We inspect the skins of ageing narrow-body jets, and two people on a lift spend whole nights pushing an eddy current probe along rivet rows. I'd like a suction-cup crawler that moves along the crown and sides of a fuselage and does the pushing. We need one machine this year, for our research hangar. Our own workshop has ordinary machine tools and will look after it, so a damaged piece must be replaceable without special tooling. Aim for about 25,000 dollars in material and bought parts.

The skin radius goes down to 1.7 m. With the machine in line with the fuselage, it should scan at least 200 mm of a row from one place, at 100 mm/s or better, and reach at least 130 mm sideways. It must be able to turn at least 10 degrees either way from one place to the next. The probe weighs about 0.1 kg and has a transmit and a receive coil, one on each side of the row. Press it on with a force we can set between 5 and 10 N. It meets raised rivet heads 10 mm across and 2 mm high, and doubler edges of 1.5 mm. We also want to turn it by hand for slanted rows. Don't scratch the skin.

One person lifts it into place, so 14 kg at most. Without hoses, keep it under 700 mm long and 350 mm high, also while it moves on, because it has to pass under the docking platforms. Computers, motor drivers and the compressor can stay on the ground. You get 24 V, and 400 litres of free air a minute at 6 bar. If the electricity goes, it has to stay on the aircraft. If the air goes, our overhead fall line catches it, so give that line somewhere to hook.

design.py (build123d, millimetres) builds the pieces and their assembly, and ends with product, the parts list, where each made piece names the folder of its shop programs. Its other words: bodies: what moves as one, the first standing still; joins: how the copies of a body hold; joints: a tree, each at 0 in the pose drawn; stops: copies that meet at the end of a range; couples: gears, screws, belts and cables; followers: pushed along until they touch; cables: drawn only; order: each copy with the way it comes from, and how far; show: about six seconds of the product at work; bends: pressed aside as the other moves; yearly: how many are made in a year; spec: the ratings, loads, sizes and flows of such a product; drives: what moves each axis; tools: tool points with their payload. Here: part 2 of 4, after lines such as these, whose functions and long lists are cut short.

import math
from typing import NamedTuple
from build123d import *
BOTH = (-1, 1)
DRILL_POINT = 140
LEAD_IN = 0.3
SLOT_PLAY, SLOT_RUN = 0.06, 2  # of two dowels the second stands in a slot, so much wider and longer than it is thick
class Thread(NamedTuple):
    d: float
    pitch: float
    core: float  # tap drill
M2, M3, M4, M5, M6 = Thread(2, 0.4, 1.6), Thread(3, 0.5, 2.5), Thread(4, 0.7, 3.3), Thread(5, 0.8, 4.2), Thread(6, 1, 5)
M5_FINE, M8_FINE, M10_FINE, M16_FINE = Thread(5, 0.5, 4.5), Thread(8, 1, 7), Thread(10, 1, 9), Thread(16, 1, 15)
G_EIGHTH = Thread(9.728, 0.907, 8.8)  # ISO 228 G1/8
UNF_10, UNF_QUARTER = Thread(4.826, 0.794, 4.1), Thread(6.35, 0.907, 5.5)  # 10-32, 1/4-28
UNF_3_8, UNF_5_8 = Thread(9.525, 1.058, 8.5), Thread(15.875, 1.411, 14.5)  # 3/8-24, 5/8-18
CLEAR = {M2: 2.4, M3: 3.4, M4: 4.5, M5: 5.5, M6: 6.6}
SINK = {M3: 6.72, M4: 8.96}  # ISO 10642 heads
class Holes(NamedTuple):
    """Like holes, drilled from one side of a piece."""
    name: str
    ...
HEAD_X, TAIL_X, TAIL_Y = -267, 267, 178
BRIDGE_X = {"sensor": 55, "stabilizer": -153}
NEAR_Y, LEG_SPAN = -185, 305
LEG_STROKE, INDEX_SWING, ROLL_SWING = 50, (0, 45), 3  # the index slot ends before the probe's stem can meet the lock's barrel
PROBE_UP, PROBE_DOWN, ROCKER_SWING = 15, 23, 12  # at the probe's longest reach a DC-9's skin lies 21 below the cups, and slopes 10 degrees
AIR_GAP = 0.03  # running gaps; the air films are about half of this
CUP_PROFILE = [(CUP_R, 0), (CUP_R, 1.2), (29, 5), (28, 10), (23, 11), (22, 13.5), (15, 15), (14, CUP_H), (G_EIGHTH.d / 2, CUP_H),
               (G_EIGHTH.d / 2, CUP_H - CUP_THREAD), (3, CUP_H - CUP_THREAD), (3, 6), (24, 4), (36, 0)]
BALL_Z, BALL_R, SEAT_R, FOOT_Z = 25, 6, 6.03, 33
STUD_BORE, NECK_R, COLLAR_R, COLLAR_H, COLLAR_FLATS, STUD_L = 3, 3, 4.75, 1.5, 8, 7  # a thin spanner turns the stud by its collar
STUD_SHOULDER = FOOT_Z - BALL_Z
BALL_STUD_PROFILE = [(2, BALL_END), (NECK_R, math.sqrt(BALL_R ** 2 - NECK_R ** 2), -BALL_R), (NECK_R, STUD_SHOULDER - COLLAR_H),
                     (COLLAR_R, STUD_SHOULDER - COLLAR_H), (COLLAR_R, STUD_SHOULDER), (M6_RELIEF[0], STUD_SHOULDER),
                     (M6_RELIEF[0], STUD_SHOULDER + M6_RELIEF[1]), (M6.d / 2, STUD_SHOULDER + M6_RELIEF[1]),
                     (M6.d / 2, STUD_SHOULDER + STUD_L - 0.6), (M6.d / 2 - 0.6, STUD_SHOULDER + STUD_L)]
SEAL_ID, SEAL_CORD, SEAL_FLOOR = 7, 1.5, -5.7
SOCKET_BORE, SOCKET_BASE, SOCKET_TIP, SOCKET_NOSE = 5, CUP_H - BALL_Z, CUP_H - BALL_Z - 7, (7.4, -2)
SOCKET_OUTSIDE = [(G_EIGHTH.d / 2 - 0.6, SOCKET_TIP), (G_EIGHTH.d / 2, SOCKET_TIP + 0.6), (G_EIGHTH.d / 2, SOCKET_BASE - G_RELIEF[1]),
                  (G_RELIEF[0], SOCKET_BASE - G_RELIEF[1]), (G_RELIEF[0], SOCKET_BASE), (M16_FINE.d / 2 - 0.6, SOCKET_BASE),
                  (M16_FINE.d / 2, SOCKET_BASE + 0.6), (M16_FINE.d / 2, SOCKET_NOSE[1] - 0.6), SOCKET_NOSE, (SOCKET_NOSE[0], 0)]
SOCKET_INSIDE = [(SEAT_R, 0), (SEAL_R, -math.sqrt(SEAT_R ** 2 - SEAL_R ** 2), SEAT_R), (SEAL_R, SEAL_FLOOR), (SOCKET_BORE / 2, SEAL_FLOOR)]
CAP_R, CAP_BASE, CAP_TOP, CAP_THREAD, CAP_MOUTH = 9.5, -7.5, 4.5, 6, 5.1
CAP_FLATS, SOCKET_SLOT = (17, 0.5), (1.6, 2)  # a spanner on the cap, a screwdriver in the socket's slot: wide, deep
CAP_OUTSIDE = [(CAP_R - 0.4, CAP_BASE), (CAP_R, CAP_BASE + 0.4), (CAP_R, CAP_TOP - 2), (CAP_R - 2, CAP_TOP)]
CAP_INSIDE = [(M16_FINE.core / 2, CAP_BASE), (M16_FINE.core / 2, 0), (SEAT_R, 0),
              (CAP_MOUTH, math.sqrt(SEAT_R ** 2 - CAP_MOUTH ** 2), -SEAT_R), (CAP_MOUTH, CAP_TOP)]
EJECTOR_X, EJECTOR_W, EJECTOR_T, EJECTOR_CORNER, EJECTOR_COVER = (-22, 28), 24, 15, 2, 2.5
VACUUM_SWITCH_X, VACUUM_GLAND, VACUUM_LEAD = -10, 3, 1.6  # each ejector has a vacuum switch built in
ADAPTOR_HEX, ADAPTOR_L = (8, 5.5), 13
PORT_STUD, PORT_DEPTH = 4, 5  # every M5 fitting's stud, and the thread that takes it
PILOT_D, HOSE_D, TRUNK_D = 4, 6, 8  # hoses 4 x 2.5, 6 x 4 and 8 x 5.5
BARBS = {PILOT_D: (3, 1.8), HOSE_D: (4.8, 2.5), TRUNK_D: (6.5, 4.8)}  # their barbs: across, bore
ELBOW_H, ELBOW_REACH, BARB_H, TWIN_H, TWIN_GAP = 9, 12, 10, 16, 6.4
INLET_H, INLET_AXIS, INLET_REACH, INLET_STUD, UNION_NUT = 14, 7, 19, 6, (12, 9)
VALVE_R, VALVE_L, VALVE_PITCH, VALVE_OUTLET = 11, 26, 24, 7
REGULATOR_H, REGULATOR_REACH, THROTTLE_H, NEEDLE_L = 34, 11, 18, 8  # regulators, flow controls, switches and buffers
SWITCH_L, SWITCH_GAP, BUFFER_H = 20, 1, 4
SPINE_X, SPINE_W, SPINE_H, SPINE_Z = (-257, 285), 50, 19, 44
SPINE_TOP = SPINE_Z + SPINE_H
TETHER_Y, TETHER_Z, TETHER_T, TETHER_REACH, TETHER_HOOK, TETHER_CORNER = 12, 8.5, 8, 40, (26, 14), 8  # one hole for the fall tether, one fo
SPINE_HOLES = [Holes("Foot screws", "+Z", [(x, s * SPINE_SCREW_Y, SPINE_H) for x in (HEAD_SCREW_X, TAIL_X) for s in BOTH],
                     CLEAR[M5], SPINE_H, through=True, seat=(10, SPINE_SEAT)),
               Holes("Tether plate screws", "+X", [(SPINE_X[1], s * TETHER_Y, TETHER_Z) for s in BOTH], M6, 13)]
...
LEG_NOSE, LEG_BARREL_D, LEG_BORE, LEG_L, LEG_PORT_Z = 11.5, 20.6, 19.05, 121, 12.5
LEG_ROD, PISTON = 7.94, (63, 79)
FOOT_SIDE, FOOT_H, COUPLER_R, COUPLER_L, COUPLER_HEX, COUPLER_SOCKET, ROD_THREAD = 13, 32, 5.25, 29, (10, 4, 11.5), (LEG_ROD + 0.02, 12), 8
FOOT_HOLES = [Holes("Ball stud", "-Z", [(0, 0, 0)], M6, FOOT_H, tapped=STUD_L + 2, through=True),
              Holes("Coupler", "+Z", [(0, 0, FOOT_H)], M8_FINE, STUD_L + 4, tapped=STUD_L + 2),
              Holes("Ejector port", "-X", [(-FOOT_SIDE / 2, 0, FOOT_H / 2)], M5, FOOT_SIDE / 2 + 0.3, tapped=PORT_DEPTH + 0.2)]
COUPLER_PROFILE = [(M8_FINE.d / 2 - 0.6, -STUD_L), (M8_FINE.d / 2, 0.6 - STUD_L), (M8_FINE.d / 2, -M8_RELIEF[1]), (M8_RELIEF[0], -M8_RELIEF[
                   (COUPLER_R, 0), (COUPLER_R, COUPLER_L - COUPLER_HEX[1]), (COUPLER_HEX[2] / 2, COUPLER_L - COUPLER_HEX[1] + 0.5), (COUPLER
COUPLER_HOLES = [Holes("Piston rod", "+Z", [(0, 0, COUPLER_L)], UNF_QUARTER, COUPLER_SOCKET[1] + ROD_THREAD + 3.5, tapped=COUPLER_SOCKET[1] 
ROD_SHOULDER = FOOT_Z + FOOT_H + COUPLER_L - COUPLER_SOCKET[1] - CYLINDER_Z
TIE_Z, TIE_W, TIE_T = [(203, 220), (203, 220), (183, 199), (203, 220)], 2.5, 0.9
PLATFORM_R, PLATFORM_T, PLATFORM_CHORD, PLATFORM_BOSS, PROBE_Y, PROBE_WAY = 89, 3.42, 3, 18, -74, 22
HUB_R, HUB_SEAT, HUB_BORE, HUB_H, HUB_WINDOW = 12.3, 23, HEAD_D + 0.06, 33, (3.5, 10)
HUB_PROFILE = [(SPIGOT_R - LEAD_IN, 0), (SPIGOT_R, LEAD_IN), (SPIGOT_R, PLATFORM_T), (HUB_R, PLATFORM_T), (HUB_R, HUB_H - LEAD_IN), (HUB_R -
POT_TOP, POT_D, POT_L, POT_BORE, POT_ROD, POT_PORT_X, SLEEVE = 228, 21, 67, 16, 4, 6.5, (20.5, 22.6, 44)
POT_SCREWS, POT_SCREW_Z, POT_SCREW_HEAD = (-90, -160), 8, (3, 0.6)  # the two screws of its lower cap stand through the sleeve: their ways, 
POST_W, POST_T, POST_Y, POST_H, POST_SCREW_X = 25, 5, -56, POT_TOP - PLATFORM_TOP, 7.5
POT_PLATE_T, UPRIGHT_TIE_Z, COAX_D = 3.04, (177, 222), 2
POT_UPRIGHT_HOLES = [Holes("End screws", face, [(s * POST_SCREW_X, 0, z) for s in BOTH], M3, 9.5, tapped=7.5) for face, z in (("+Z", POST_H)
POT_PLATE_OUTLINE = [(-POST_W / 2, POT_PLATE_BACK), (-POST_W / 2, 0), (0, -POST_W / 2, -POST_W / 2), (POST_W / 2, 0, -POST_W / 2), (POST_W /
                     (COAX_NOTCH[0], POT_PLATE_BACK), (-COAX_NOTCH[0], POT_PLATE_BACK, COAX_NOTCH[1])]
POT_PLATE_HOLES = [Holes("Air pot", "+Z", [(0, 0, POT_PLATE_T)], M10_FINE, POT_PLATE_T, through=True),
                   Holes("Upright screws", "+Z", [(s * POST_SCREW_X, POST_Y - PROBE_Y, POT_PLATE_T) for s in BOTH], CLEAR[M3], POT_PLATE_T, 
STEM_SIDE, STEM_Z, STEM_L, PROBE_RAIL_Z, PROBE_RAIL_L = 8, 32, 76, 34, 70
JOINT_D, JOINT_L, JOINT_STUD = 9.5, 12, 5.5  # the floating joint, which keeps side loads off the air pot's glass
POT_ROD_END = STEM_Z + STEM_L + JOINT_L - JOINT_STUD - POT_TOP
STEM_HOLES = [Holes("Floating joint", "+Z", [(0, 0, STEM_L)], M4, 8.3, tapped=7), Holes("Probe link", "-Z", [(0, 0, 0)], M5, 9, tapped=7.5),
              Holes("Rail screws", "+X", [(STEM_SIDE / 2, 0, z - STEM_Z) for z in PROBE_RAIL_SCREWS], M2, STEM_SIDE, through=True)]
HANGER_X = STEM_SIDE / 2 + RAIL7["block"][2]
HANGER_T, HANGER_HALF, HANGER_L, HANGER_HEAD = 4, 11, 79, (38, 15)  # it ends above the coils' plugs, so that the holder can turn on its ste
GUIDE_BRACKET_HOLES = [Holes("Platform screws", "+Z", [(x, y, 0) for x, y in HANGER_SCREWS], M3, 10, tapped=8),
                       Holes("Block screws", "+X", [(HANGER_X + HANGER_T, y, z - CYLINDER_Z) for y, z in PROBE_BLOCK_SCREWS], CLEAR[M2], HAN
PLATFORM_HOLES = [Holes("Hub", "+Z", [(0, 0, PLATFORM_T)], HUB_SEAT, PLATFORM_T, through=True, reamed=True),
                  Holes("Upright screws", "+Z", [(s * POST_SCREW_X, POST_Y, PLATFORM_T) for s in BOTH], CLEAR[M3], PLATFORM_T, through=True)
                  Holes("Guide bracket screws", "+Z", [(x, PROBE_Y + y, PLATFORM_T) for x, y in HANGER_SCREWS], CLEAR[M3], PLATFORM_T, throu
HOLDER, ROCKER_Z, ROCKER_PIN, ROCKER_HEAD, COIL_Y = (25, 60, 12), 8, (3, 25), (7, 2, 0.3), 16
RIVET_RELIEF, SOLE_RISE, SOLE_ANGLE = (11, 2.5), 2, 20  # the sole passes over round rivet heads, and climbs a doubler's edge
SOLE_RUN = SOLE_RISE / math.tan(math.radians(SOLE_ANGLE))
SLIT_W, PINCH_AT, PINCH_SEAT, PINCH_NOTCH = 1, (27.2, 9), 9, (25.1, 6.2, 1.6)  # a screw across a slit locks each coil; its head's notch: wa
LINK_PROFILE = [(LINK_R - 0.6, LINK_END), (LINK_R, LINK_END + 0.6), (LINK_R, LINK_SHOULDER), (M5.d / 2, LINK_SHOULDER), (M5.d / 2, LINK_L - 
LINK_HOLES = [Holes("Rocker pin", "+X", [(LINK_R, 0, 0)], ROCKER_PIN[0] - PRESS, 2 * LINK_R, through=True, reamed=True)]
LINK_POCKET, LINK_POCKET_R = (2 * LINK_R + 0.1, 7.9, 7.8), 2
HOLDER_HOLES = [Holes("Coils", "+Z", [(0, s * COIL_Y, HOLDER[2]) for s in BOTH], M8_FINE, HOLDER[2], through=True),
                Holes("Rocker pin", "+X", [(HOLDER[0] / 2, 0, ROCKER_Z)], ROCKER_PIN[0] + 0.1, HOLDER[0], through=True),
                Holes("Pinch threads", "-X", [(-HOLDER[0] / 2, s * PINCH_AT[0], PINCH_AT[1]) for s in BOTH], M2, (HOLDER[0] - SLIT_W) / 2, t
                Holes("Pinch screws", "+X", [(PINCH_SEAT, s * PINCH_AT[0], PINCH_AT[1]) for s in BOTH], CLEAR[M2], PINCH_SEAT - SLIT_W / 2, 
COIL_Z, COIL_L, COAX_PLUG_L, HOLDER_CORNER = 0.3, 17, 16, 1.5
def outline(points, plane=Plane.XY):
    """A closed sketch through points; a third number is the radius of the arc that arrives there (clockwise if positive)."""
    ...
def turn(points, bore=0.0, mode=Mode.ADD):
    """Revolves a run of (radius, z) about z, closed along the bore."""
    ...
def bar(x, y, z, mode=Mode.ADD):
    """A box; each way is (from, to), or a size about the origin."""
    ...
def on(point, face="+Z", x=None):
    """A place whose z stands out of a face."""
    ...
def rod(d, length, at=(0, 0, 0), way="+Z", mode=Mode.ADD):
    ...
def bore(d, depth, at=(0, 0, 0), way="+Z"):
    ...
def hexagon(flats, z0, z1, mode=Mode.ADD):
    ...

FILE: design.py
def hole_shape(row):
    """One hole of a row, going down from z = 0."""
    thread = isinstance(row.size, Thread)
    r, core = (row.size.d / 2, row.size.core / 2) if thread else (row.size / 2, row.size / 2)
    if row.seat:
        points = [(row.seat[0] / 2, 0), (row.seat[0] / 2, -row.seat[1]), (r, -row.seat[1])]
    elif row.sink:
        points = [(row.sink / 2, 0), (r, r - row.sink / 2)]
    else:
        points = [(r + LEAD_IN, 0), (r, -LEAD_IN)] if row.reamed else [(r, 0)]
    points += [(r, -row.tapped), (core, -row.tapped), (core, -row.depth)] if row.tapped else [(r, -row.depth)]
    if not row.through:
        points.append((0, -row.depth - core / math.tan(math.radians(DRILL_POINT / 2))))
    with BuildPart() as hole:
        turn(points)
    return hole.part


def drill(rows):
    for row in rows:
        shape = hole_shape(row)
        with Locations(*[on(p, row.face) for p in row.at]):
            add(shape, mode=Mode.SUBTRACT)


def flats(across, z0, z1):
    """Two spanner flats."""
    for s in BOTH:
        bar((s * across / 2, s * across), 2 * across, (z0, z1), Mode.SUBTRACT)


def dowel_slot(at, d, depth, angle):
    with BuildSketch(Plane(at)) as slot:
        SlotOverall(d + SLOT_RUN, d + SLOT_PLAY, rotation=angle)
    extrude(slot.sketch, -depth, mode=Mode.SUBTRACT)


def screw_slot(d, top, at=(0, 0)):
    bar((at[0] - 0.4, at[0] + 0.4), (at[1] - d / 2, at[1] + d / 2), (top - 0.8, top), Mode.SUBTRACT)


def bearing_seat(at, face):
    """A seat for a 624 bearing, whose shoulder touches the outer ring only."""
    r, floor = BEARING_SEAT / 2, -BEARING_W - BEARING_RELIEF[1]
    with BuildPart() as seat:
        turn([(r + LEAD_IN, 0), (r, -LEAD_IN), (r, -BEARING_W), (BEARING_RELIEF[0] / 2, -BEARING_W), (BEARING_RELIEF[0] / 2, floor)])
    with Locations(on(at, face)):
        add(seat.part, mode=Mode.SUBTRACT)


# ---- Made pieces: spine

def make_tail_beam():
    with BuildPart() as beam:
        extrude(outline(TAIL_OUTLINE), FLANGE_T, dir=(0, 0, -1))
        with BuildSketch(Plane.XY.offset(-FLANGE_T)) as under:
            Rectangle(2 * FLANGE_HALF, 2 * BOSS_HALF)
            Rectangle(WEB_T, 2 * WEB_END)
            fillet([v for v in under.vertices() if abs(v.X) < WEB_T and abs(v.Y) < BOSS_HALF + 1], WEB_FILLET)
        extrude(amount=FLANGE_T - TAIL_DEPTH)
        for s in BOTH:  # the web tapers to nothing
            taper = [(s * (BOSS_HALF + WEB_FILLET), -TAIL_DEPTH), (s * WEB_END, -FLANGE_T), (s * WEB_END, -TAIL_DEPTH)]
            extrude(outline(taper, Plane.YZ), WEB_T, both=True, mode=Mode.SUBTRACT)
        bar(4 * FLANGE_HALF, SADDLE_W, (-SADDLE_DEPTH, 0), Mode.SUBTRACT)
        drill(TAIL_BEAM_HOLES)
    return beam.part


def make_head_bracket():
    with BuildPart() as bracket:
        bar((BRACKET_FRONT, BRACKET_STEP), SPINE_W, (0, BRACKET_H))
        bar((BRACKET_STEP, BRACKET_BACK), SPINE_W, (0, BRACKET_LIP))
        drill(HEAD_BRACKET_HOLES)
    return bracket.part


def make_tether_plate():
    with BuildPart() as plate:
        extrude(outline(TETHER_SECTION, Plane.XZ), SPINE_W / 2, both=True)
        fillet(plate.edges().filter_by(Axis.Z).group_by(Axis.X)[-1], TETHER_CORNER)
        drill(TETHER_PLATE_HOLES)
    return plate.part


def make_head_manifold():
    with BuildPart() as manifold:
        bar(HEAD_BLOCK[0], HEAD_BLOCK[1], (0, HEAD_TOP))
        drill(HEAD_MANIFOLD_HOLES)
    return manifold.part


def make_tail_manifold():
    with BuildPart() as manifold:
        bar(RAIL_BLOCK_X, RAIL_BLOCK_Y, (0, RAIL_BLOCK_H))
        bar(RAIL_BLOCK_X, NOTCH_W, (0, NOTCH_H), Mode.SUBTRACT)
        drill(TAIL_MANIFOLD_HOLES)
    return manifold.part


def make_leg_stud():
    with BuildPart() as stud:
        turn(LEG_STUD_PROFILE)
        drill(LEG_STUD_HOLES)
        flats(LEG_STUD_FLATS[0], 0, LEG_STUD_FLATS[1])
    return stud.part


def make_junction_plate():
    with BuildPart() as plate:
        with BuildSketch():
            RectangleRounded(*JUNCTION_SIZE, JUNCTION_CORNER)
            with Locations(*JUNCTION_SCREWS):
                Circle(CLEAR[M4] / 2, mode=Mode.SUBTRACT)
        extrude(amount=JUNCTION_T)
        drill(JUNCTION_HOLES)
    return plate.part


def make_junction_board():
    with BuildPart() as board:
        with BuildSketch():
            RectangleRounded(*BOARD_SIZE, BOARD_CORNER)
            with Locations(*BOARD_HOLES):
                Circle(BOARD_HOLE_D / 2, mode=Mode.SUBTRACT)
        extrude(amount=BOARD_T)
    return board.part


# ---- Made pieces: feet

def make_ball_stud():
    with BuildPart() as stud:
        turn(BALL_STUD_PROFILE, STUD_BORE)
        flats(COLLAR_FLATS, STUD_SHOULDER - COLLAR_H, STUD_SHOULDER)
    return stud.part


def make_ball_socket():
    with BuildPart() as socket:
        turn(SOCKET_OUTSIDE, SOCKET_BORE)
        turn(SOCKET_INSIDE, mode=Mode.SUBTRACT)
        bar(2 * G_EIGHTH.d, SOCKET_SLOT[0], (SOCKET_TIP, SOCKET_TIP + SOCKET_SLOT[1]), Mode.SUBTRACT)
    return socket.part


def make_ball_cap():
    with BuildPart() as cap:
        turn(CAP_OUTSIDE)
        turn(CAP_INSIDE, mode=Mode.SUBTRACT)
        bore(M16_FINE.d, CAP_THREAD, (0, 0, CAP_BASE))
        flats(*CAP_FLATS, CAP_TOP)
    return cap.part


def make_foot_block():
    with BuildPart() as block:
        bar(FOOT_SIDE, FOOT_SIDE, (0, FOOT_H))
        drill(FOOT_HOLES)
    return block.part


def make_rod_coupler():
    with BuildPart() as coupler:
        turn(COUPLER_PROFILE)
        drill(COUPLER_HOLES)
        turn([(COUPLER_SOCKET[0] / 2, COUPLER_L - LEAD_IN), (COUPLER_SOCKET[0] / 2 + LEAD_IN, COUPLER_L)], mode=Mode.SUBTRACT)
        with PolarLocations(0, 3):
            flats(COUPLER_HEX[0], COUPLER_L - COUPLER_HEX[1], COUPLER_L)
    return coupler.part


# ---- Made pieces: carriage and pivot

def make_keeper():
    with BuildPart() as keeper:
        extrude(outline(KEEPER_SECTION, Plane.YZ), KEEPER_L / 2, both=True)
        drill(KEEPER_HOLES)
    return keeper.part


def cradle_body(tail_end, underside):
    """The floor with the ring's seat, the two walls and the steering nose."""
    with BuildPart() as body:
        bar((CRADLE_X[0], tail_end), 2 * CRADLE_HALF, (underside, CRADLE_FLOOR))
        for s in BOTH:
            bar((CRADLE_X[0], WALL_END), (s * (CRADLE_HALF - WALL_T), s * CRADLE_HALF), (CRADLE_FLOOR, WALL_H))
        fillet(body.edges().filter_by(Axis.Y).group_by(Axis.Z)[-1].group_by(Axis.X)[0], WALL_CORNER)
        extrude(outline(STOP_NOSE, Plane.XY.offset(CRADLE_FLOOR)), STOP_NOSE_H - CRADLE_FLOOR, dir=(0, 0, 1))
        turn([(RING_SHOULDERS[1] / 2, RING_FLOOR - RING_RELIEF), (RING_SHOULDERS[1] / 2, RING_FLOOR), (RING_POCKET / 2, RING_FLOOR),
              (RING_POCKET / 2, CRADLE_FLOOR - LEAD_IN), (RING_POCKET / 2 + LEAD_IN, CRADLE_FLOOR)], mode=Mode.SUBTRACT)
    return body.part


def make_cradle():
    with BuildPart() as cradle:
        add(cradle_body(CRADLE_X[1], 0))
        drill(CRADLE_HOLES)
    return cradle.part


def make_rocking_cradle():
    with BuildPart() as cradle:
        add(cradle_body(ROCKING_X[1], ROLL_GAP))
        bar(tuple(ROCKING_X), KEEL_W, (KEEL_Z, ROLL_GAP))
        with BuildSketch():  # the fork round the head-end trunnion block
            with Locations((ROCKING_X[0], 0)):
                RectangleRounded(2 * TRUNNION[0], FORK_W, FORK_CORNER, align=(Align.MAX, Align.CENTER))
        extrude(amount=CRADLE_FLOOR, mode=Mode.SUBTRACT)
        for x, y in PAD_AT:
            bore(*PAD_POCKET, (x, y, ROLL_GAP))
        drill(ROCKING_CRADLE_HOLES)
    return cradle.part


def make_trunnion_block():
    with BuildPart() as block:
        with BuildSketch():
            RectangleRounded(*TRUNNION[:2], TRUNNION_CORNER)
        extrude(amount=TRUNNION[2])
        drill(TRUNNION_HOLES)
    return block.part


def jaw(side, finger_z, holes):
    with BuildPart() as piece:
        bar(JAW_X, (side * JAW_GAP / 2, side * (JAW_GAP / 2 + JAW_T)), JAW_Z)
        with BuildSketch(Plane.XY.offset(finger_z[0])) as finger:
            add(outline([(x, -side * y) for x, y in FINGER_OUTLINE][::-side]))
            for corners, radius in (((2, 6), FINGER_FILLET), ((4,), FINGER_NOSE)):
                fillet([v for v in finger.vertices() if any(math.dist((v.X, -side * v.Y), FINGER_OUTLINE[k]) < 0.01 for k in corners)], radius)
        extrude(amount=finger_z[1] - finger_z[0], dir=(0, 0, 1))
        drill(holes)
    return piece.part


def make_barrel_clamp():
    return jaw(-1, FINGER_Z["barrel"], BARREL_JAW_HOLES)


def make_rod_clamp():
    return jaw(1, FINGER_Z["rod"], ROD_JAW_HOLES)


def make_lock_housing():
    with BuildPart() as housing:
        with BuildSketch(Plane.XZ) as body:  # the round body on its web
            Circle(HOUSING_R)
            Rectangle(HOUSING_WEB * 2, -HOUSING_BASE, align=(Align.CENTER, Align.MAX))
            fillet([v for v in body.vertices() if HOUSING_BASE + 1 < v.Y < -1], HOUSING_FILLET)
        extrude(amount=HOUSING_L)
        bar(2 * HOUSING_R, (-HOUSING_L, HOUSING_FRONT - HOUSING_L), (HOUSING_BASE, 0))
        with Locations(Rot(0, -45, 0) * Pos(HOUSING_FLAT[0], -HOUSING_L, 0)):
            Box(HOUSING_R, HOUSING_FLAT[1], 2 * HOUSING_R, align=(Align.MIN, Align.MIN, Align.CENTER), mode=Mode.SUBTRACT)
        drill([Holes("Sleeve seat", "-Y", [(0, -HOUSING_L, 0)], HOUSING_BORE, LOCK_SLEEVE_L, through=True, reamed=True), *LOCK_HOUSING_HOLES])
    return housing.part


def make_lock_sleeve():
    with BuildPart() as sleeve:
        turn(LOCK_SLEEVE_PROFILE)
        drill([Holes("Bore", "+Z", [(0, 0, LOCK_SLEEVE_L)], LOCK_SLEEVE_BORE, LOCK_SLEEVE_L, through=True, reamed=True)])
    return sleeve.part


def make_pivot_saddle():
    with BuildPart() as saddle:
        with BuildSketch(Plane.XY.offset(RING_RELIEF)):
            Circle(DISC_R)
            with Locations((DISC_X, 0)):
                Rectangle(2 * DISC_R, 2 * DISC_HALF, align=(Align.MAX, Align.CENTER), mode=Mode.INTERSECT)
        extrude(amount=DISC_TOP - RING_RELIEF)
        r, length = SADDLE_SPIGOT[0] / 2, SADDLE_SPIGOT[1]
        turn([(r - LEAD_IN, -length), (r, LEAD_IN - length), (r, 0), (RING_SHOULDERS[0] / 2, 0), (RING_SHOULDERS[0] / 2, RING_RELIEF)])
        bar(UPRIGHT_X, UPRIGHT_Y, (DISC_TOP, UPRIGHT_TOP))
        rod(*FOLLOWER_BOSS, FOLLOWERS[0], "-Z")
        drill(SADDLE_HOLES)
    return saddle.part


# ---- Made pieces: bridge

def make_bridge_beam():
    with BuildPart() as beam:
        bar(2 * BEAM_HALF, BEAM_Y, BEAM_Z)
        bar(CHANNEL_X, BEAM_Y, (BEAM_Z[0], CHANNEL_TOP), Mode.SUBTRACT)
        with BuildSketch(Plane.XY.offset(BEAM_Z[0])) as notch:
            add(outline(STEER_NOTCH))
            fillet(notch.vertices().group_by(Axis.X)[-1], STEER_NOTCH_FILLET)
        extrude(amount=STEER_NOTCH_TOP - BEAM_Z[0], dir=(0, 0, 1), mode=Mode.SUBTRACT)
        dowel_slot(**PLATE_SLOT)
        drill(BEAM_HOLES)
    return beam.part


def make_end_block():
    with BuildPart() as block:
        reach = math.sqrt(END_BOSS_R ** 2 - BEAM_Z[0] ** 2)
        with BuildSketch(Plane.XZ) as section:
            add(outline([(TONGUE_X[0], BEAM_Z[0]), (TONGUE_X[0], CHANNEL_TOP), (TONGUE_X[1], CHANNEL_TOP), (TONGUE_X[1], 0), (SCREW_X - reach, BEAM_Z[0], END_BOSS_R)]))
            fillet(section.vertices().sort_by_distance((SCREW_X - reach, BEAM_Z[0], 0))[0], END_BOSS_FILLET)
        extrude(amount=END_BLOCK_L, dir=(0, -1, 0))
        drill([Holes("Bearing seat", "+Y", [(SCREW_X, 0, 0)], *SLIDING_SEAT, through=True, reamed=True), *END_BLOCK_HOLES])
    return block.part


def make_thrust_cup():
    with BuildPart() as cup:
        turn(THRUST_CUP_PROFILE)
        bore(*BEARING_RELIEF)
    return cup.part


def make_motor_housing():
    with BuildPart() as housing:
        bar(2 * MOUNT_HALF, (-MOUNT_L, 0), 2 * MOUNT_HALF)
        with BuildSketch(Plane.XZ.offset(MOUNT_L)):
            with Locations((TONGUE_X[0] - SCREW_X, TONGUE_Z[0])):
                Rectangle(TONGUE_X[1] - TONGUE_X[0], TONGUE_Z[1] - TONGUE_Z[0], align=Align.MIN)
            with Locations((-REBATE_AT, REBATE_AT)):
                RectangleRounded(MOUNT_HALF, MOUNT_HALF, REBATE_R, align=(Align.MAX, Align.MIN), mode=Mode.SUBTRACT)
        extrude(amount=BEAM_Y[1] - ROOM_Y[1])
        drill([Holes("Motor pilot", "+Y", [(0, 0, 0)], *COUPLING_ROOM, through=True, reamed=True)])
        bearing_seat((0, ROOM_Y[1] - MOTOR_Y, 0), "-Y")
        dowel_slot(**STRAP_SLOT)
        drill(MOTOR_HOUSING_HOLES)
    return housing.part


def make_leg_bracket():
    with BuildPart() as bracket:
        bar(2 * MOUNT_HALF, (-MOUNT_L, LEG_BLOCK_Y[1]), (MOUNT_HALF, STRAP_TOP))
        bar(2 * MOUNT_HALF, LEG_BLOCK_Y, (-LEG_BLOCK_UNDER, MOUNT_HALF))
        drill(LEG_BRACKET_HOLES)
    return bracket.part

def make_leg_plate():
    with BuildPart() as plate:
        with BuildSketch() as plan:
            Circle(PLATE_R)
            Rectangle(2 * BEAM_HALF, PLATE_TONGUE, align=(Align.CENTER, Align.MIN))
            fillet([v for v in plan.vertices() if 1 < v.Y < PLATE_R], PLATE_FILLET)
        extrude(amount=PLATE_T)
        drill(LEG_PLATE_HOLES)
    return plate.part


# ---- Made pieces: platform and probe

def make_sensor_platform():
    with BuildPart() as platform:
        with BuildSketch() as plan:
            Circle(PLATFORM_R)
            with Locations((0, PLATFORM_CHORD)):
                Rectangle(2 * PLATFORM_R, PLATFORM_R, align=(Align.CENTER, Align.MIN), mode=Mode.SUBTRACT)
            Circle(PLATFORM_BOSS)
            fillet([v for v in plan.vertices() if abs(v.Y - PLATFORM_CHORD) < 0.01], PLATE_FILLET)
            with Locations((0, PROBE_Y)):
                Circle(PROBE_WAY / 2, mode=Mode.SUBTRACT)
            with BuildLine(mode=Mode.PRIVATE) as index:
                CenterArc((0, 0), INDEX_R, -90 - INDEX_SWING[1], INDEX_SWING[1] - INDEX_SWING[0])
            SlotArc(index.edge(), CLEAR[M4], mode=Mode.SUBTRACT)
        extrude(amount=PLATFORM_T)
        drill(PLATFORM_HOLES)
    return platform.part


def make_platform_hub():
    with BuildPart() as hub:
        turn(HUB_PROFILE)
        drill([Holes("Bore", "+Z", [(0, 0, HUB_H)], HUB_BORE, HUB_H, through=True, reamed=True)])
        bar((HUB_WINDOW[0], 2 * HUB_R), 4 * HUB_R, (LEG_PORT_Z - HUB_WINDOW[1] / 2, LEG_PORT_Z + HUB_WINDOW[1] / 2), Mode.SUBTRACT)
    return hub.part


def make_pot_upright():
    with BuildPart() as upright:
        bar(POST_W, POST_T, (0, POST_H))
        drill(POT_UPRIGHT_HOLES)
    return upright.part


def make_pot_plate():
    with BuildPart() as plate:
        extrude(outline(POT_PLATE_OUTLINE), POT_PLATE_T, dir=(0, 0, 1))
        drill(POT_PLATE_HOLES)
    return plate.part


def make_guide_bracket():
    with BuildPart() as bracket:
        bar((HANGER_X, HANGER_X + HANGER_T), 2 * HANGER_HALF, (-HANGER_L, 0))
        bar((HANGER_X, HANGER_HEAD[0]), 2 * HANGER_HALF, (-HANGER_HEAD[1], 0))
        drill(GUIDE_BRACKET_HOLES)
    return bracket.part


def make_probe_stem():
    with BuildPart() as stem:
        bar(STEM_SIDE, STEM_SIDE, (0, STEM_L))
        drill(STEM_HOLES)
    return stem.part


def make_probe_link():
    with BuildPart() as link:
        turn(LINK_PROFILE)
        drill(LINK_HOLES)
    return link.part


def make_probe_holder():
    with BuildPart() as holder:
        with BuildSketch():
            RectangleRounded(*HOLDER[:2], HOLDER_CORNER)
        extrude(amount=HOLDER[2])
        with BuildSketch(Plane.XY.offset(HOLDER[2])):
            RectangleRounded(*LINK_POCKET[:2], LINK_POCKET_R)
        extrude(amount=-LINK_POCKET[2], mode=Mode.SUBTRACT)
        bar(HOLDER[0], RIVET_RELIEF[0], (0, RIVET_RELIEF[1]), Mode.SUBTRACT)
        for s in BOTH:
            ramp = [(s * (HOLDER[0] / 2 - SOLE_RUN), 0), (s * HOLDER[0] / 2, SOLE_RISE), (s * HOLDER[0] / 2, 0)]
            extrude(outline(ramp, Plane.XZ), HOLDER[1], both=True, mode=Mode.SUBTRACT)
            bar(SLIT_W, (s * COIL_Y, s * HOLDER[1]), (0, HOLDER[2]), Mode.SUBTRACT)
        with BuildSketch(Plane.YZ.offset(PINCH_SEAT)):
            with GridLocations(2 * PINCH_NOTCH[0] + HOLDER[2], 0, 2, 1), Locations((0, PINCH_NOTCH[1])):
                RectangleRounded(HOLDER[2], HOLDER[2], PINCH_NOTCH[2], align=(Align.CENTER, Align.MIN))
        extrude(amount=HOLDER[0], mode=Mode.SUBTRACT)
        drill(HOLDER_HOLES)
    return holder.part


# ---- Bought pieces: each in its main material, and inside only as far as it moves or passes air

def make_screw(kind, thread, length):
    d = thread.d
    with BuildPart() as screw:
        shank = [(0.38 * d, -length), (d / 2, 0.12 * d - length)]
        if kind == "ISO4762":
            r, top = {2: 1.9, 3: 2.75, 4: 3.5, 5: 4.25, 6: 5}[d], d
            turn(shank + [(d / 2, 0), (r, 0), (r, 0.9 * top), (0.9 * r, top)])
        elif kind == "ISO7380":
            r, top = 0.95 * d, 0.55 * d
            turn(shank + [(d / 2, 0), (r, 0), (r, 0.15 * top), (0.45 * r, top, -1.2 * r)])
        else:
            r, top = SINK[thread] / 2, 0
            turn(shank + [(d / 2, d / 2 - r), (r, 0)])
        key = {2: 1.5, 3: 2.5, 4: 3, 5: 4, 6: 5}[d] - 0.5 * (kind != "ISO4762")
        hexagon(key, top - 0.4 * d, top, Mode.SUBTRACT)
    return screw.part


def make_set_screw(thread, length):
    with BuildPart() as screw:
        turn([(0.38 * thread.d, -length), (thread.d / 2, 0.12 * thread.d - length), (thread.d / 2, 0)])
        hexagon(thread.d / 2, -0.4 * length, 0, Mode.SUBTRACT)
    return screw.part


def make_nut(d, across, height):
    with BuildPart() as nut:
        hexagon(across, 0, height)
        edge = 0.06 * across
        turn([(across / 2, 0), (0.6 * across, edge), (0.6 * across, height - edge), (across / 2, height)], d, Mode.INTERSECT)
    return nut.part


def make_ring(inside, outside, height):
    with BuildPart() as ring:
        turn([(outside / 2, 0), (outside / 2, height)], inside)
    return ring.part


def make_dowel(d, length):
    with BuildPart() as dowel:
        turn([(0.4 * d, 0), (d / 2, 0.1 * d), (d / 2, length - 0.1 * d), (0.4 * d, length)])
    return dowel.part


def make_rocker_pin():
    with BuildPart() as pin:
        (d, length), (head, height, _) = ROCKER_PIN, ROCKER_HEAD
        turn([(0.3 * head, -height), (head / 2, -0.4 * height, -0.6 * head), (head / 2, 0), (d / 2, 0), (d / 2, length - 0.1 * d), (0.4 * d, length)])
    return pin.part


def make_buffer(d, height):
    with BuildPart() as buffer:
        turn([(0.42 * d, -height), (d / 2, 0)])
    return buffer.part


def make_seal():
    with BuildPart() as seal:
        Torus((SEAL_ID + SEAL_CORD) / 2, SEAL_CORD / 2)
    return seal.part


def make_suction_cup():
    with BuildPart() as cup:
        revolve(outline(CUP_PROFILE, Plane.XZ), Axis.Z)
    return cup.part


def make_ejector():
    with BuildPart() as ejector:
        bar(EJECTOR_X, EJECTOR_W, (0, EJECTOR_T))
        fillet(ejector.edges().filter_by(Axis.Z), EJECTOR_CORNER)
        with BuildSketch(Plane.XY.offset(EJECTOR_T - EJECTOR_COVER)):  # the cover's seam
            with Locations((sum(EJECTOR_X) / 2, 0)):
                Rectangle(EJECTOR_X[1] - EJECTOR_X[0], EJECTOR_W)
                RectangleRounded(EJECTOR_X[1] - EJECTOR_X[0] - 0.6, EJECTOR_W - 0.6, EJECTOR_CORNER, mode=Mode.SUBTRACT)
        extrude(amount=0.4, mode=Mode.SUBTRACT)
        rod(4, 0.5, (VACUUM_SWITCH_X, 0, EJECTOR_T))  # the vacuum switch's adjuster, and its lead's gland
        screw_slot(4, EJECTOR_T + 0.5, (VACUUM_SWITCH_X, 0))
        rod(4, VACUUM_GLAND, (VACUUM_SWITCH_X, -EJECTOR_W / 2, EJECTOR_T / 2), "-Y")
        bar((6, 21), 14, (EJECTOR_T - 0.5, EJECTOR_T), Mode.SUBTRACT)
        turn([(4, EJECTOR_T), (4, EJECTOR_T + 2), (3.5, EJECTOR_T + 2.5)])  # its hollow screw turns, and the body stays still
        hexagon(3, EJECTOR_T, EJECTOR_T + 2.5, Mode.SUBTRACT)
        for x in (EJECTOR_X[0] + 4, EJECTOR_X[1] - 3.5):  # the cover's screws
            for s in BOTH:
                bore(4.4, 1.2, (x, s * 8.5, EJECTOR_T), "-Z")
                rod(3.6, 1.2, (x, s * 8.5, EJECTOR_T - 1.2))
        rod(M5.d, PORT_STUD, way="-Z")
        mouth = (EJECTOR_X[0], 0, EJECTOR_T / 2)
        bore(M5.d, PORT_DEPTH + 1, mouth, "+X")
        bore(1, 16, mouth, "+X")  # nozzle
        bore(5, 6, (-3, 0, EJECTOR_T / 2), "+X")  # suction chamber
        bore(2.5, PORT_STUD + EJECTOR_T / 2, (0, 0, -PORT_STUD))
        bore(2.2, 22, (0, 0, EJECTOR_T / 2), "+X")  # diffuser
        bore(7, EJECTOR_X[1] - 20, (20, 0, EJECTOR_T / 2), "+X")  # exhaust
    return ejector.part


def make_barb(hose):
    with BuildPart() as barb:
        r, way = BARBS[hose][0] / 2, BARBS[hose][1]
        hexagon(7, 0, 3)
        turn([(M5.d / 2, -PORT_STUD), (M5.d / 2, 0), (r - 0.25, 3), (r - 0.25, BARB_H - 3), (r, BARB_H - 3), (r - 0.35, BARB_H)], way)
        bore(way, BARB_H)
    return barb.part


def upright_barbs(hose, x, sides):
    """A swivel block on an M5 stud, with a barb or two standing on it."""
    across, way = BARBS[hose]
    rod(M5.d, PORT_STUD, way="-Z")
    bar((-3, x + 3), TWIN_GAP * max(sides) + 5.4, (3, 9))
    for s in sides:
        rod(across, TWIN_H - 9, (x, s * TWIN_GAP / 2, 9))
        bore(way, TWIN_H - 5, (x, s * TWIN_GAP / 2, 5))
    bar((-1, x + 1), TWIN_GAP * max(sides) + 1, (4.5, 7.5), Mode.SUBTRACT)
    bore(2.5, PORT_STUD + 6, (0, 0, -PORT_STUD))


def make_twin_barb(hose):
    with BuildPart() as twin:
        hexagon(7, 0, 3)
        upright_barbs(hose, 0, BOTH)
    return twin.part


def make_elbow(hose):
    with BuildPart() as elbow:
        rod(M5.d, PORT_STUD, way="-Z")
        rod(8, ELBOW_H - 1.5)
        hexagon(6.5, ELBOW_H - 1.5, ELBOW_H)
        screw_slot(8, ELBOW_H)
        rod(BARBS[hose][0], ELBOW_REACH, (0, 0, ELBOW_H / 2), "+X")
        bore(BARBS[hose][1], ELBOW_REACH, (0, 0, ELBOW_H / 2), "+X")
        bore(2.8, PORT_STUD + 6, (0, 0, -PORT_STUD))
    return elbow.part


def make_adaptor():
    with BuildPart() as adaptor:
        turn([(M5.d / 2, -PORT_STUD), (M5.d / 2, 0), (3.5, 0), (3.5, ADAPTOR_L)])
        for z in (0, ADAPTOR_L - ADAPTOR_HEX[1]):
            hexagon(ADAPTOR_HEX[0], z, z + ADAPTOR_HEX[1])
        bore(M5.d, PORT_DEPTH + 1, (0, 0, ADAPTOR_L), "-Z")
        bore(2.8, PORT_STUD + ADAPTOR_L, (0, 0, -PORT_STUD))
    return adaptor.part


def needle(at, way):
    """A flow control's needle, with its lock nut and knob."""
    with BuildPart(mode=Mode.PRIVATE) as screw:
        hexagon(5.5, 0, 2)
        turn([(1.5, 0), (1.5, NEEDLE_L - 3), (3, NEEDLE_L - 3), (3, NEEDLE_L)])
    with Locations(on(at, way)):
        add(screw.part)


def make_straight_throttle():
    with BuildPart() as throttle:
        across, way = BARBS[PILOT_D]
        rod(M5.d, PORT_STUD, way="-Z")
        hexagon(8, 0, THROTTLE_H - 7)
        rod(across, THROTTLE_H)
        needle((0, 4, (THROTTLE_H - 7) / 2), "+Y")
        bore(way, PORT_STUD + THROTTLE_H, (0, 0, -PORT_STUD))
    return throttle.part


def make_elbow_throttle():
    with BuildPart() as throttle:
        add(make_elbow(PILOT_D))
        needle((0, 0, ELBOW_H), "+Z")
    return throttle.part


def make_inlet_elbow():
    with BuildPart() as elbow:
        rod(G_EIGHTH.d, INLET_STUD, way="-Z")
        rod(13, INLET_H - 2.5)
        hexagon(11, INLET_H - 2.5, INLET_H)
        rod(BARBS[TRUNK_D][0], INLET_REACH, (0, 0, INLET_AXIS), "+X")
        rod(*UNION_NUT, (INLET_REACH, 0, INLET_AXIS), "-X")
        bore(BARBS[TRUNK_D][1], INLET_REACH, (0, 0, INLET_AXIS), "+X")
        bore(6, INLET_STUD + INLET_AXIS + 3, (0, 0, -INLET_STUD))
    return elbow.part


def make_inlet_barb():
    with BuildPart() as barb:
        hexagon(11, 0, 4)
        turn([(G_EIGHTH.d / 2, -INLET_STUD), (G_EIGHTH.d / 2, 0), (G_EIGHTH.d / 2, INLET_H)])
        rod(*UNION_NUT, (0, 0, INLET_H), "-Z")
        bore(BARBS[TRUNK_D][1], INLET_H + INLET_STUD, (0, 0, -INLET_STUD))
    return barb.part


def make_air_tee():
    with BuildPart() as tee:
        rod(M5.d, PORT_STUD, way="-Z")
        rod(TEE_STEM, TEE_H - 12)
        hexagon(TEE_STEM, TEE_H - 12, TEE_H - 5)
        bar(9, 14, (TEE_H - 5, TEE_H + 4))
        rod(BARBS[PILOT_D][0], 2 * TEE_REACH, (0, -TEE_REACH, TEE_H), "+Y")
        bore(BARBS[PILOT_D][1], 2 * TEE_REACH, (0, -TEE_REACH, TEE_H), "+Y")
        bore(2.5, TEE_H + PORT_STUD + 1.5, (0, 0, -PORT_STUD))
    return tee.part


def make_valve():
    with BuildPart() as valve:
        turn([(M5.d / 2, -PORT_STUD), (M5.d / 2, 0), (VALVE_R, 0), (VALVE_R, 6), (VALVE_R - 1, 6), (VALVE_R - 1, 8), (VALVE_R, 8), (VALVE_R, VALVE_L - 1), (VALVE_R - 1, VALVE_L)])
        turn([(VALVE_OUTLET + 1, 0), (VALVE_OUTLET + 1, 1.5)], 2 * VALVE_OUTLET - 2, Mode.SUBTRACT)  # the outlet groove
        bore(2, PORT_STUD + 4, (0, 0, -PORT_STUD))
    return valve.part


def make_regulator():
    with BuildPart() as regulator:
        hexagon(11, 0, 14)
        turn([(5, 14), (5, 24), (2, 24), (2, 28), (7, 28), (7, REGULATOR_H)])
        upright_barbs(PILOT_D, REGULATOR_REACH, (0,))
    return regulator.part


def make_home_switch():
    with BuildPart() as switch:
        turn([(M5_FINE.d / 2, 0), (M5_FINE.d / 2, SWITCH_L - 4), (2, SWITCH_L - 4), (1.6, SWITCH_L)])
    return switch.part


def make_spine_platen():
    with BuildPart() as platen:  # its teeth lie filled and lapped under the plating
        bar(SPINE_X, SPINE_W, (0, SPINE_H))
        drill(SPINE_HOLES)
    return platen.part


def make_forcer():
    with BuildPart() as forcer:
        bar(FORCER_X, 2 * FORCER_HALF, (-FORCER_H, 0))
        chamfer(forcer.edges().filter_by(Axis.Z), 1)
        for s in BOTH:  # the seams of its end covers
            for x in (FORCER_X[0] + FORCER_COVER, FORCER_X[1] - FORCER_COVER):
                bar((x - 0.25, x + 0.25), (s * (FORCER_HALF - 0.5), s * FORCER_HALF), (-FORCER_H, 0), Mode.SUBTRACT)
        for place in ROLLERS:
            rod(ROLLER_D + 1, ROLLER_EAR, place)
            bore(ROLLER_STUD, ROLLER_EAR - 1, place)
        with BuildPart(mode=Mode.PRIVATE) as gland:
            hexagon(11, 0, 3)
            turn([(5, 3), (5, GLAND_L - 2), (3.5, GLAND_L)])
        with Locations(on((FORCER_MIDDLE, FORCER_HALF, GLAND_Z), "+Y", "+X")):
            add(gland.part)
        drill(FORCER_HOLES)
    return forcer.part


def make_guide_roller():
    with BuildPart() as roller:  # bearing and eccentric stud are drawn in one
        r = ROLLER_D / 2
        turn([(r - 0.2, -1 - ROLLER_W), (r, -0.8 - ROLLER_W), (r, -1.2), (r - 0.2, -1), (3, -1), (3, 0), (ROLLER_STUD / 2, 0), (ROLLER_STUD / 2, ROLLER_EAR - 1)])
    return roller.part


def make_lock_roller():
    with BuildPart() as roller:  # roller, needles and stud are drawn in one
        r, low, high = FOLLOWER_D / 2, FOLLOWER_WASHER, FOLLOWER_WASHER + FOLLOWER_W
        turn([(M3.d / 2, -FOLLOWER_STUD), (M3.d / 2, 0), (2.35, 0), (2.35, low), (r, low), (r, high), (2.35, high), (2.35, high + 0.8)])
        hexagon(2, high - 1, high + 0.8, Mode.SUBTRACT)
    return roller.part


def make_pivot_inner_ring():
    with BuildPart() as ring:
        turn([(RING_TRACK / 2 - 0.05, 0), (RING_TRACK / 2 - 0.05, RING_H)], RING_BORE)
        drill(INNER_RING_HOLES)
    return ring.part


def make_pivot_outer_ring():
    with BuildPart() as ring:
        turn([(RING_D / 2 - LEAD_IN, 0), (RING_D / 2, LEAD_IN), (RING_D / 2, RING_H - LEAD_IN), (RING_D / 2 - LEAD_IN, RING_H)], RING_TRACK)
        drill([Holes("Cradle screws", "+Z", [(x, y, RING_H) for x, y in RING_SCREWS], CLEAR[M3], RING_H, through=True, seat=RING_SEAT)])
    return ring.part


def make_lock_barrel():
    with BuildPart() as barrel:
        r, cap = BARREL_D / 2, BARREL_L - BARREL_CAP[1]
        turn([(UNF_3_8.d / 2, -LOCK_NOSE), (UNF_3_8.d / 2, 0), (r - 0.5, 0), (r, 0.5), (r, cap),
              (BARREL_CAP[0] / 2, cap), (BARREL_CAP[0] / 2, BARREL_L - 1), (BARREL_CAP[0] / 2 - 1, BARREL_L)])
        for z in BARREL_RINGS:  # where the tube is rolled onto its cap
            turn([(r, z), (r, z + 3)], BARREL_D - 0.8, Mode.SUBTRACT)
        turn([(UNF_10.d / 2 + AIR_GAP, -LOCK_NOSE), (UNF_10.d / 2 + AIR_GAP, 8), (6.35, 8), (6.35, cap - 5), (1, cap - 5), (1, LOCK_PORT + 1)], mode=Mode.SUBTRACT)
        bar((r - 0.4, BARREL_D), BARREL_D, (LOCK_PORT - 4.5, LOCK_PORT + 4.5), Mode.SUBTRACT)
        bore(M5.d, r - 0.4, (0, 0, LOCK_PORT), "+X")
    return barrel.part


def make_lock_rod():
    with BuildPart() as piston:
        top = BARREL_L - BARREL_CAP[1] - 6.5
        turn([(UNF_10.d / 2, 0.5 - 2 * JAW_T - JAW_GAP), (UNF_10.d / 2, top - 8), (6.35 - AIR_GAP, top - 8), (6.35 - AIR_GAP, top)])
    return piston.part


def make_leg_barrel():
    with BuildPart() as barrel:
        head, tube = HEAD_D / 2, LEG_BARREL_D / 2
        cap = LEG_L - 12  # the tube is rolled into a groove in each end
        turn([(UNF_5_8.d / 2, -LEG_NOSE), (UNF_5_8.d / 2, 0), (head - 0.4, 0), (head, 0.4), (head, 20), (tube - 0.8, 21), (tube - 0.8, 22.5), (tube, 23.5),
              (tube, cap - 4), (tube - 0.8, cap - 3), (tube - 0.8, cap - 1), (head, cap), (head, cap + 4), (head - 2, cap + 6), (7, cap + 6), (7, LEG_L - 1), (6, LEG_L)])
        way, low, high = LEG_ROD / 2 + AIR_GAP, PISTON[0] - LEG_STROKE / 2, PISTON[1] + LEG_STROKE / 2
        turn([(way, -LEG_NOSE), (way, 8), (way + 1, 8), (way + 1, low), (LEG_BORE / 2, low), (LEG_BORE / 2, high), (1.5, high),
              (1.5, LEG_L - PORT_DEPTH - 1), (M5.d / 2, LEG_L - PORT_DEPTH - 1), (M5.d / 2, LEG_L)], mode=Mode.SUBTRACT)
        bar((head - 0.8, HEAD_D), HEAD_D, (LEG_PORT_Z - 4.5, LEG_PORT_Z + 4.5), Mode.SUBTRACT)
        bore(M5.d, head, (0, 0, LEG_PORT_Z), "+X")
    return barrel.part


def make_leg_rod():
    with BuildPart() as piston:
        r = LEG_BORE / 2 - AIR_GAP
        turn([(UNF_QUARTER.d / 2, ROD_SHOULDER - ROD_THREAD), (UNF_QUARTER.d / 2, ROD_SHOULDER), (LEG_ROD / 2, ROD_SHOULDER), (LEG_ROD / 2, PISTON[0]),
              (r, PISTON[0]), (r, PISTON[1])])
    return piston.part


def make_air_pot():
    with BuildPart() as pot:
        turn([(POT_D / 2, -POT_L), (POT_D / 2, 0), (M10_FINE.d / 2, 0), (M10_FINE.d / 2, POT_PLATE_T)])
        turn([(POT_ROD / 2 + AIR_GAP, -POT_L), (POT_ROD / 2 + AIR_GAP, -58), (POT_BORE / 2, -58), (POT_BORE / 2, -8), (1, -8),
              (1, POT_PLATE_T - PORT_DEPTH - 1), (M5.d / 2, POT_PLATE_T - PORT_DEPTH - 1), (M5.d / 2, POT_PLATE_T)], mode=Mode.SUBTRACT)
        bore(M5.d, PORT_DEPTH + 1, (POT_PORT_X, 0, -POT_L))
        bore(2, 10, (POT_PORT_X, 0, -POT_L))
        for place in pot_screws(POT_SCREW_Z - POT_L):
            with Locations(place):
                rod(POT_SCREW_HEAD[0], SLEEVE[1] / 2 + POT_SCREW_HEAD[1] - POT_D / 2 + 1, (0, 0, POT_D / 2 - 1))
                screw_slot(POT_SCREW_HEAD[0], SLEEVE[1] / 2 + POT_SCREW_HEAD[1])
    return pot.part


def pot_screws(z):
    return [Rot(0, 0, angle) * on((0, 0, z), "+X") for angle in POT_SCREWS]


def make_pot_sleeve():
    with BuildPart() as sleeve:
        add(make_ring(*SLEEVE))
        with Locations(*pot_screws(POT_SCREW_Z)):
            bore(POT_SCREW_HEAD[0] + 0.2, POT_D)
    return sleeve.part


def make_pot_rod():
    with BuildPart() as piston:
        r, low, high = POT_BORE / 2 - AIR_GAP, -58 + PROBE_DOWN, -8 - PROBE_UP
        turn([(POT_ROD / 2, POT_ROD_END), (POT_ROD / 2, low), (r, low), (r, high)])
    return piston.part


def make_floating_joint():
    with BuildPart() as joint:  # its ball and thrust plates are not drawn
        rod(M4.d, JOINT_STUD, way="-Z")
        hexagon(7, 0, 2.5)
        turn([(3, 2.5), (3.5, JOINT_L - 2, -JOINT_D / 2), (3.5, JOINT_L)])
        bore(M4.d, JOINT_STUD + 1.5, (0, 0, JOINT_L), "-Z")
    return joint.part


def make_stepper():
    with BuildPart() as case:
        for z0, z1, corner in ((0, 7, 3), (7, MOTOR_L - 8, 5.5), (MOTOR_L - 8, MOTOR_L, 3)):  # end bells and laminations
            with BuildSketch(Plane.XY.offset(z0)) as plan:
                Rectangle(MOTOR_SIDE, MOTOR_SIDE)
                chamfer(plan.vertices(), corner)
            extrude(amount=z1 - z0)
        rod(*MOTOR_PILOT, way="-Z")
        bar((MOTOR_SIDE / 2, MOTOR_SIDE / 2 + 5), 12, (MOTOR_L - 8, MOTOR_L - 1))  # the lead's socket
        turn([(2.53, -MOTOR_PILOT[1]), (2.53, 7), (13, 7), (13, MOTOR_L - 8), (2.53, MOTOR_L - 8), (2.53, MOTOR_L - 2)], mode=Mode.SUBTRACT)
        for x, y in MOTOR_SCREWS:
            bore(M3.d, 5, (x, y, 0))
    return case.part


def make_stepper_rotor():
    with BuildPart() as rotor:
        r = MOTOR_SHAFT[0] / 2
        turn([(r, -MOTOR_SHAFT[1]), (r, 7.05), (12.9, 7.05), (12.9, MOTOR_L - 8.05), (r, MOTOR_L - 8.05), (r, MOTOR_L - 3)])
        bar(2 * r, (SET_SCREWS[1][1], r), (-MOTOR_SHAFT[1], COUPLING_Y[1]), Mode.SUBTRACT)
    return rotor.part


def make_coupling():
    with BuildPart() as coupling:
        rod(COUPLING_D, COUPLING_Y[1] - COUPLING_Y[0], (0, 0, COUPLING_Y[0]))
        bore(JOURNAL_D, -COUPLING_Y[0], way="-Z")
        for z, _ in SET_SCREWS:
            bore(M3.d, COUPLING_D, (0, 0, z), "+Y")
        bore(MOTOR_SHAFT[0], MOTOR_SHAFT[1] + 0.2, way="-Z")
        for s in BOTH:  # the beam cuts
            bar((s * -3, s * COUPLING_D), COUPLING_D, (sum(COUPLING_Y) / 2 + s * 0.7, sum(COUPLING_Y) / 2 + s * 1.1), Mode.SUBTRACT)
    return coupling.part


def make_lead_screw():
    with BuildPart() as screw:
        length = ROOM_Y[1] - ROOM_Y[0]
        turn([(JOURNAL_D / 2 - LEAD_IN, -BEARING_W - 0.3), (JOURNAL_D / 2, -BEARING_W), (JOURNAL_D / 2, 0), (SCREW_D / 2, 0), (SCREW_D / 2, length),
              (JOURNAL_D / 2, length), (JOURNAL_D / 2, MOTOR_Y - ROOM_Y[0] - 10.3), (JOURNAL_D / 2 - LEAD_IN, MOTOR_Y - ROOM_Y[0] - 10)])
        bar(JOURNAL_D, (SET_SCREWS[0][1], JOURNAL_D), (MOTOR_Y - ROOM_Y[0] + COUPLING_Y[0], MOTOR_Y), Mode.SUBTRACT)
    return screw.part


def make_lead_nut():
    with BuildPart() as nut:
        rod(M10_FINE.d, NUT_THREAD, way="-Z")
        hexagon(NUT_HEAD[0], 0, NUT_HEAD[1])
        bore(SCREW_D + 2 * NUT_FLOAT, NUT_THREAD + NUT_HEAD[1], (0, 0, -NUT_THREAD))
    return nut.part


def rail_section(size, play=0.0):
    w, h, groove = size["width"] / 2 + play, size["height"] + play, 0.7
    side = [(w, 0), (w, h - 2.6), (w - groove, h - 1.9), (w, h - 1.2), (w, h)]
    return outline(side + [(-y, z) for y, z in reversed(side)], Plane.YZ)


def rail_holes(size, length):
    places = [(size["end"] + size["pitch"] * k, 0, size["height"]) for k in range(int((length - size["end"] - 5) / size["pitch"]) + 1)]
    return [Holes("Rail screws", "+Z", places, size["hole"], size["height"], through=True, seat=size["seat"])]


def make_rail(size, length):
    with BuildPart() as rail:
        extrude(rail_section(size), length, dir=(1, 0, 0))
        drill(rail_holes(size, length))
    return rail.part


def block_holes(size):
    return [(i * size["holes"][0] / 2, j * size["holes"][1] / 2, size["block"][2]) for i in BOTH for j in BOTH]


def make_rail_block(size):
    with BuildPart() as block:
        bar(size["block"][0], size["block"][1], (size["under"], size["block"][2]))
        extrude(rail_section(size, AIR_GAP), size["block"][0], both=True, mode=Mode.SUBTRACT)
        for place in block_holes(size):
            bore(size["screw"].d, size["deep"], place, "-Z")
    return block.part


def make_probe_coil():
    with BuildPart() as coil:
        turn([(M8_FINE.d / 2, 0), (M8_FINE.d / 2, HOLDER[2] - COIL_Z), (2.4, HOLDER[2] - COIL_Z), (2.4, COIL_L)])
        hexagon(9, HOLDER[2] - COIL_Z, HOLDER[2] + 1.5)
    return coil.part


def make_coax_plug():
    with BuildPart() as plug:
        turn([(3, -3), (3, 2), (2, 2), (2, 8), (1.2, COAX_PLUG_L)])
        bore(4.8, 3, way="-Z")
    return plug.part


def make_cable_tie():
    with BuildPart() as tie:
        r = LEG_BARREL_D / 2
        for grow, mode in ((TIE_T, Mode.ADD), (0, Mode.SUBTRACT)):
            with BuildSketch():
                Circle(r + grow)
                for s, d in ((-1, HOSE_D), (1, PILOT_D)):  # round the hose on each side
                    reach, small = r + d / 2 + 0.3, d / 2 + 0.3
                    lean = math.acos((r - small) / reach)
                    with Locations((s * reach, 0)):
                        Circle(small + grow)
                    side = [(s * (c + (k + grow) * math.cos(lean)), (k + grow) * math.sin(lean)) for c, k in ((0, r), (reach, small))]
                    add(outline(side + [(x, -y) for x, y in reversed(side)]))
            extrude(amount=TIE_W, mode=mode)
        bar(4.5, (r + 0.2, r + 4.5), (-0.7, TIE_W + 0.7))
    return tie.part


def make_upright_tie():
    with BuildPart() as tie:
        with BuildSketch():
            with Locations((0, COAX_D / 2 + 0.2)):  # round the upright and the leads behind it
                RectangleRounded(POST_W + 2 * TIE_T, POST_T + COAX_D + 0.4 + 2 * TIE_T, TIE_T)
                Rectangle(POST_W, POST_T + COAX_D + 0.4, mode=Mode.SUBTRACT)
        extrude(amount=TIE_W)
        bar((POST_W / 2 + 0.2, POST_W / 2 + 4.5), 4.5, (-0.7, TIE_W + 0.7))
    return tie.part


def make_bundle_tie(d):
    with BuildPart() as tie:
        turn([(d / 2 + TIE_T, -TIE_W / 2), (d / 2 + TIE_T, TIE_W / 2)], d)
        bar((d / 2 + 0.2, d / 2 + 4.5), 4.5, TIE_W + 1.4)
    return tie.part


def make_coax_bulkhead():
    with BuildPart() as bulkhead:
        face = COIL_L - BULKHEAD_H
        turn([(M5_FINE.d / 2, face - FLANGE_T - 5), (M5_FINE.d / 2, face), (2.4, face), (2.4, COIL_L)])
        hexagon(7, face, face + 2.5)
    return bulkhead.part


def make_header(ways):
    with BuildPart() as header:
        length = XH_PITCH * (ways - 1)
        bar(5.75, length + 4.9, (0, 7))
        bar(4.1, length + 3.2, (7, XH_H))  # its keyed plug, drawn in one with it
    return header.part

def make_dsub():
    with BuildPart() as socket:
        bar((-12, 0), 57, (0, 2 * DSUB_AXIS))
        bar((-12, 0), 69.4, (0, DSUB_EAR_T))
        bar((0, 0.8), 69.4, (0, 2 * DSUB_AXIS))
        with BuildSketch(Plane.YZ.offset(0.8)) as shell:
            with Locations((0, DSUB_AXIS)):
                Trapezoid(56, 9, 80, rotation=180)
            fillet(shell.vertices(), 2.5)
        extrude(amount=6)
        for s in BOTH:
            bore(BOARD_HOLE_D, DSUB_EAR_T, (-DSUB_EAR_INSET, s * DSUB_EARS / 2, 0))
    return socket.part


# ---- Places
BRIDGES = list(BRIDGE_X)
CARRIAGES = [Pos(x, 0, 0) for x in BRIDGE_X.values()]
FORCERS = [c * Pos(0, 0, FORCER_TOP) for c in CARRIAGES]
KEEPERS = [c * Pos(KEEPER_X, s * FORCER_HALF, SPINE_Z) * Rot(0, 0, a) for c in CARRIAGES for s, a in zip(BOTH, (180, 0))]
GLANDS = [f * on((FORCER_MIDDLE, FORCER_HALF, GLAND_Z), "+Y") for f in FORCERS]
BEAMS = [Pos(x, NEAR_Y, SCREW_Z) for x in BRIDGE_X.values()]
MOUNTS = [b * Pos(SCREW_X, MOTOR_Y, 0) for b in BEAMS]
MOTORS = [m * on((0, 0, 0), "+Y", "+X") for m in MOUNTS]
JAWS = [c * Pos(0, 0, LOCK_Z) for c in CARRIAGES]
LOCKS = [j * Pos(LOCK_X, 0, 0) for j in JAWS]
LOCK_CYLINDERS = [k * on((0, -JAW_GAP / 2 - JAW_T, 0), "-Y", "-Z") for k in LOCKS]
HOUSINGS = [k * Pos(0, -CRADLE_HALF, 0) for k in LOCKS]
RINGS = [c * Pos(0, 0, RING_Z) for c in CARRIAGES]
SADDLES = [c * Pos(0, 0, DISC_Z) for c in CARRIAGES]
TEES = [f * Pos(*TEE_AT, 0) * Rot(0, 0, TEE_TURN) for f in FORCERS]
FLANK_ELBOWS = [f * on(FLANK_PORT, "-Y", (-2, 0, -1)) for f in FORCERS]
TRUNNIONS = [FORCERS[1] * Pos(x, 0, 0) for x in FORCER_ENDS]
THRUST_SCREWS = [b * on((SCREW_X, ROOM_Y[0] - BEARING_W - THRUST_CUP[1] - THRUST_SCREW_L, 0), "-Y") for b in BEAMS]
BEARINGS = [b * on((SCREW_X, y, 0), way) for b in BEAMS for y, way in zip(ROOM_Y, ("-Y", "+Y"))]
LEG_NAMES = [f"{b} {side}" for b in BRIDGES for side in ("near", "far")]
LEGS = [Pos(x, y, 0) for x in BRIDGE_X.values() for y in (NEAR_Y, NEAR_Y + LEG_SPAN)]
CYLINDERS = [leg * Pos(0, 0, CYLINDER_Z) * Rot(0, 0, a) for leg, a in zip(LEGS, (0, 0, 180, 0))]
FEET = [leg * Pos(0, 0, FOOT_Z) * Rot(0, 0, a) for leg, a in zip(LEGS, (0, 0, 90, 0))]
HEAD, TAIL = Pos(HEAD_X, 0, FOOT_Z), Pos(TAIL_X, 0, TAIL_TOP)
HEAD_MANIFOLD = Pos(HEAD_BLOCK_X, 0, SPINE_TOP)
TAIL_LEGS = [Pos(TAIL_X, s * TAIL_Y, 0) for s in BOTH]
CUP_NAMES = LEG_NAMES + ["head", "near tail", "far tail"]
CUPS = LEGS + [Pos(HEAD_X, 0, 0)] + TAIL_LEGS
BALLS = [cup * Pos(0, 0, BALL_Z) for cup in CUPS]
EJECTORS = ([foot * on((-FOOT_SIDE / 2, 0, FOOT_H / 2), "-X", "+Y") * Rot(0, 0, a) for foot, a in zip(FEET, (-30, 0, 0, 0))]
            + [HEAD * on((BRACKET_FRONT, 0, BRACKET_PORT_Z), "-X", "+Y")]
            + [leg * Pos(0, 0, FOOT_Z + LEG_STUD_L) * Rot(0, 0, s * 78) for leg, s in zip(TAIL_LEGS, BOTH)])
NEAR_LEGS = (0, 2)  # their ejectors take the hose by an adaptor
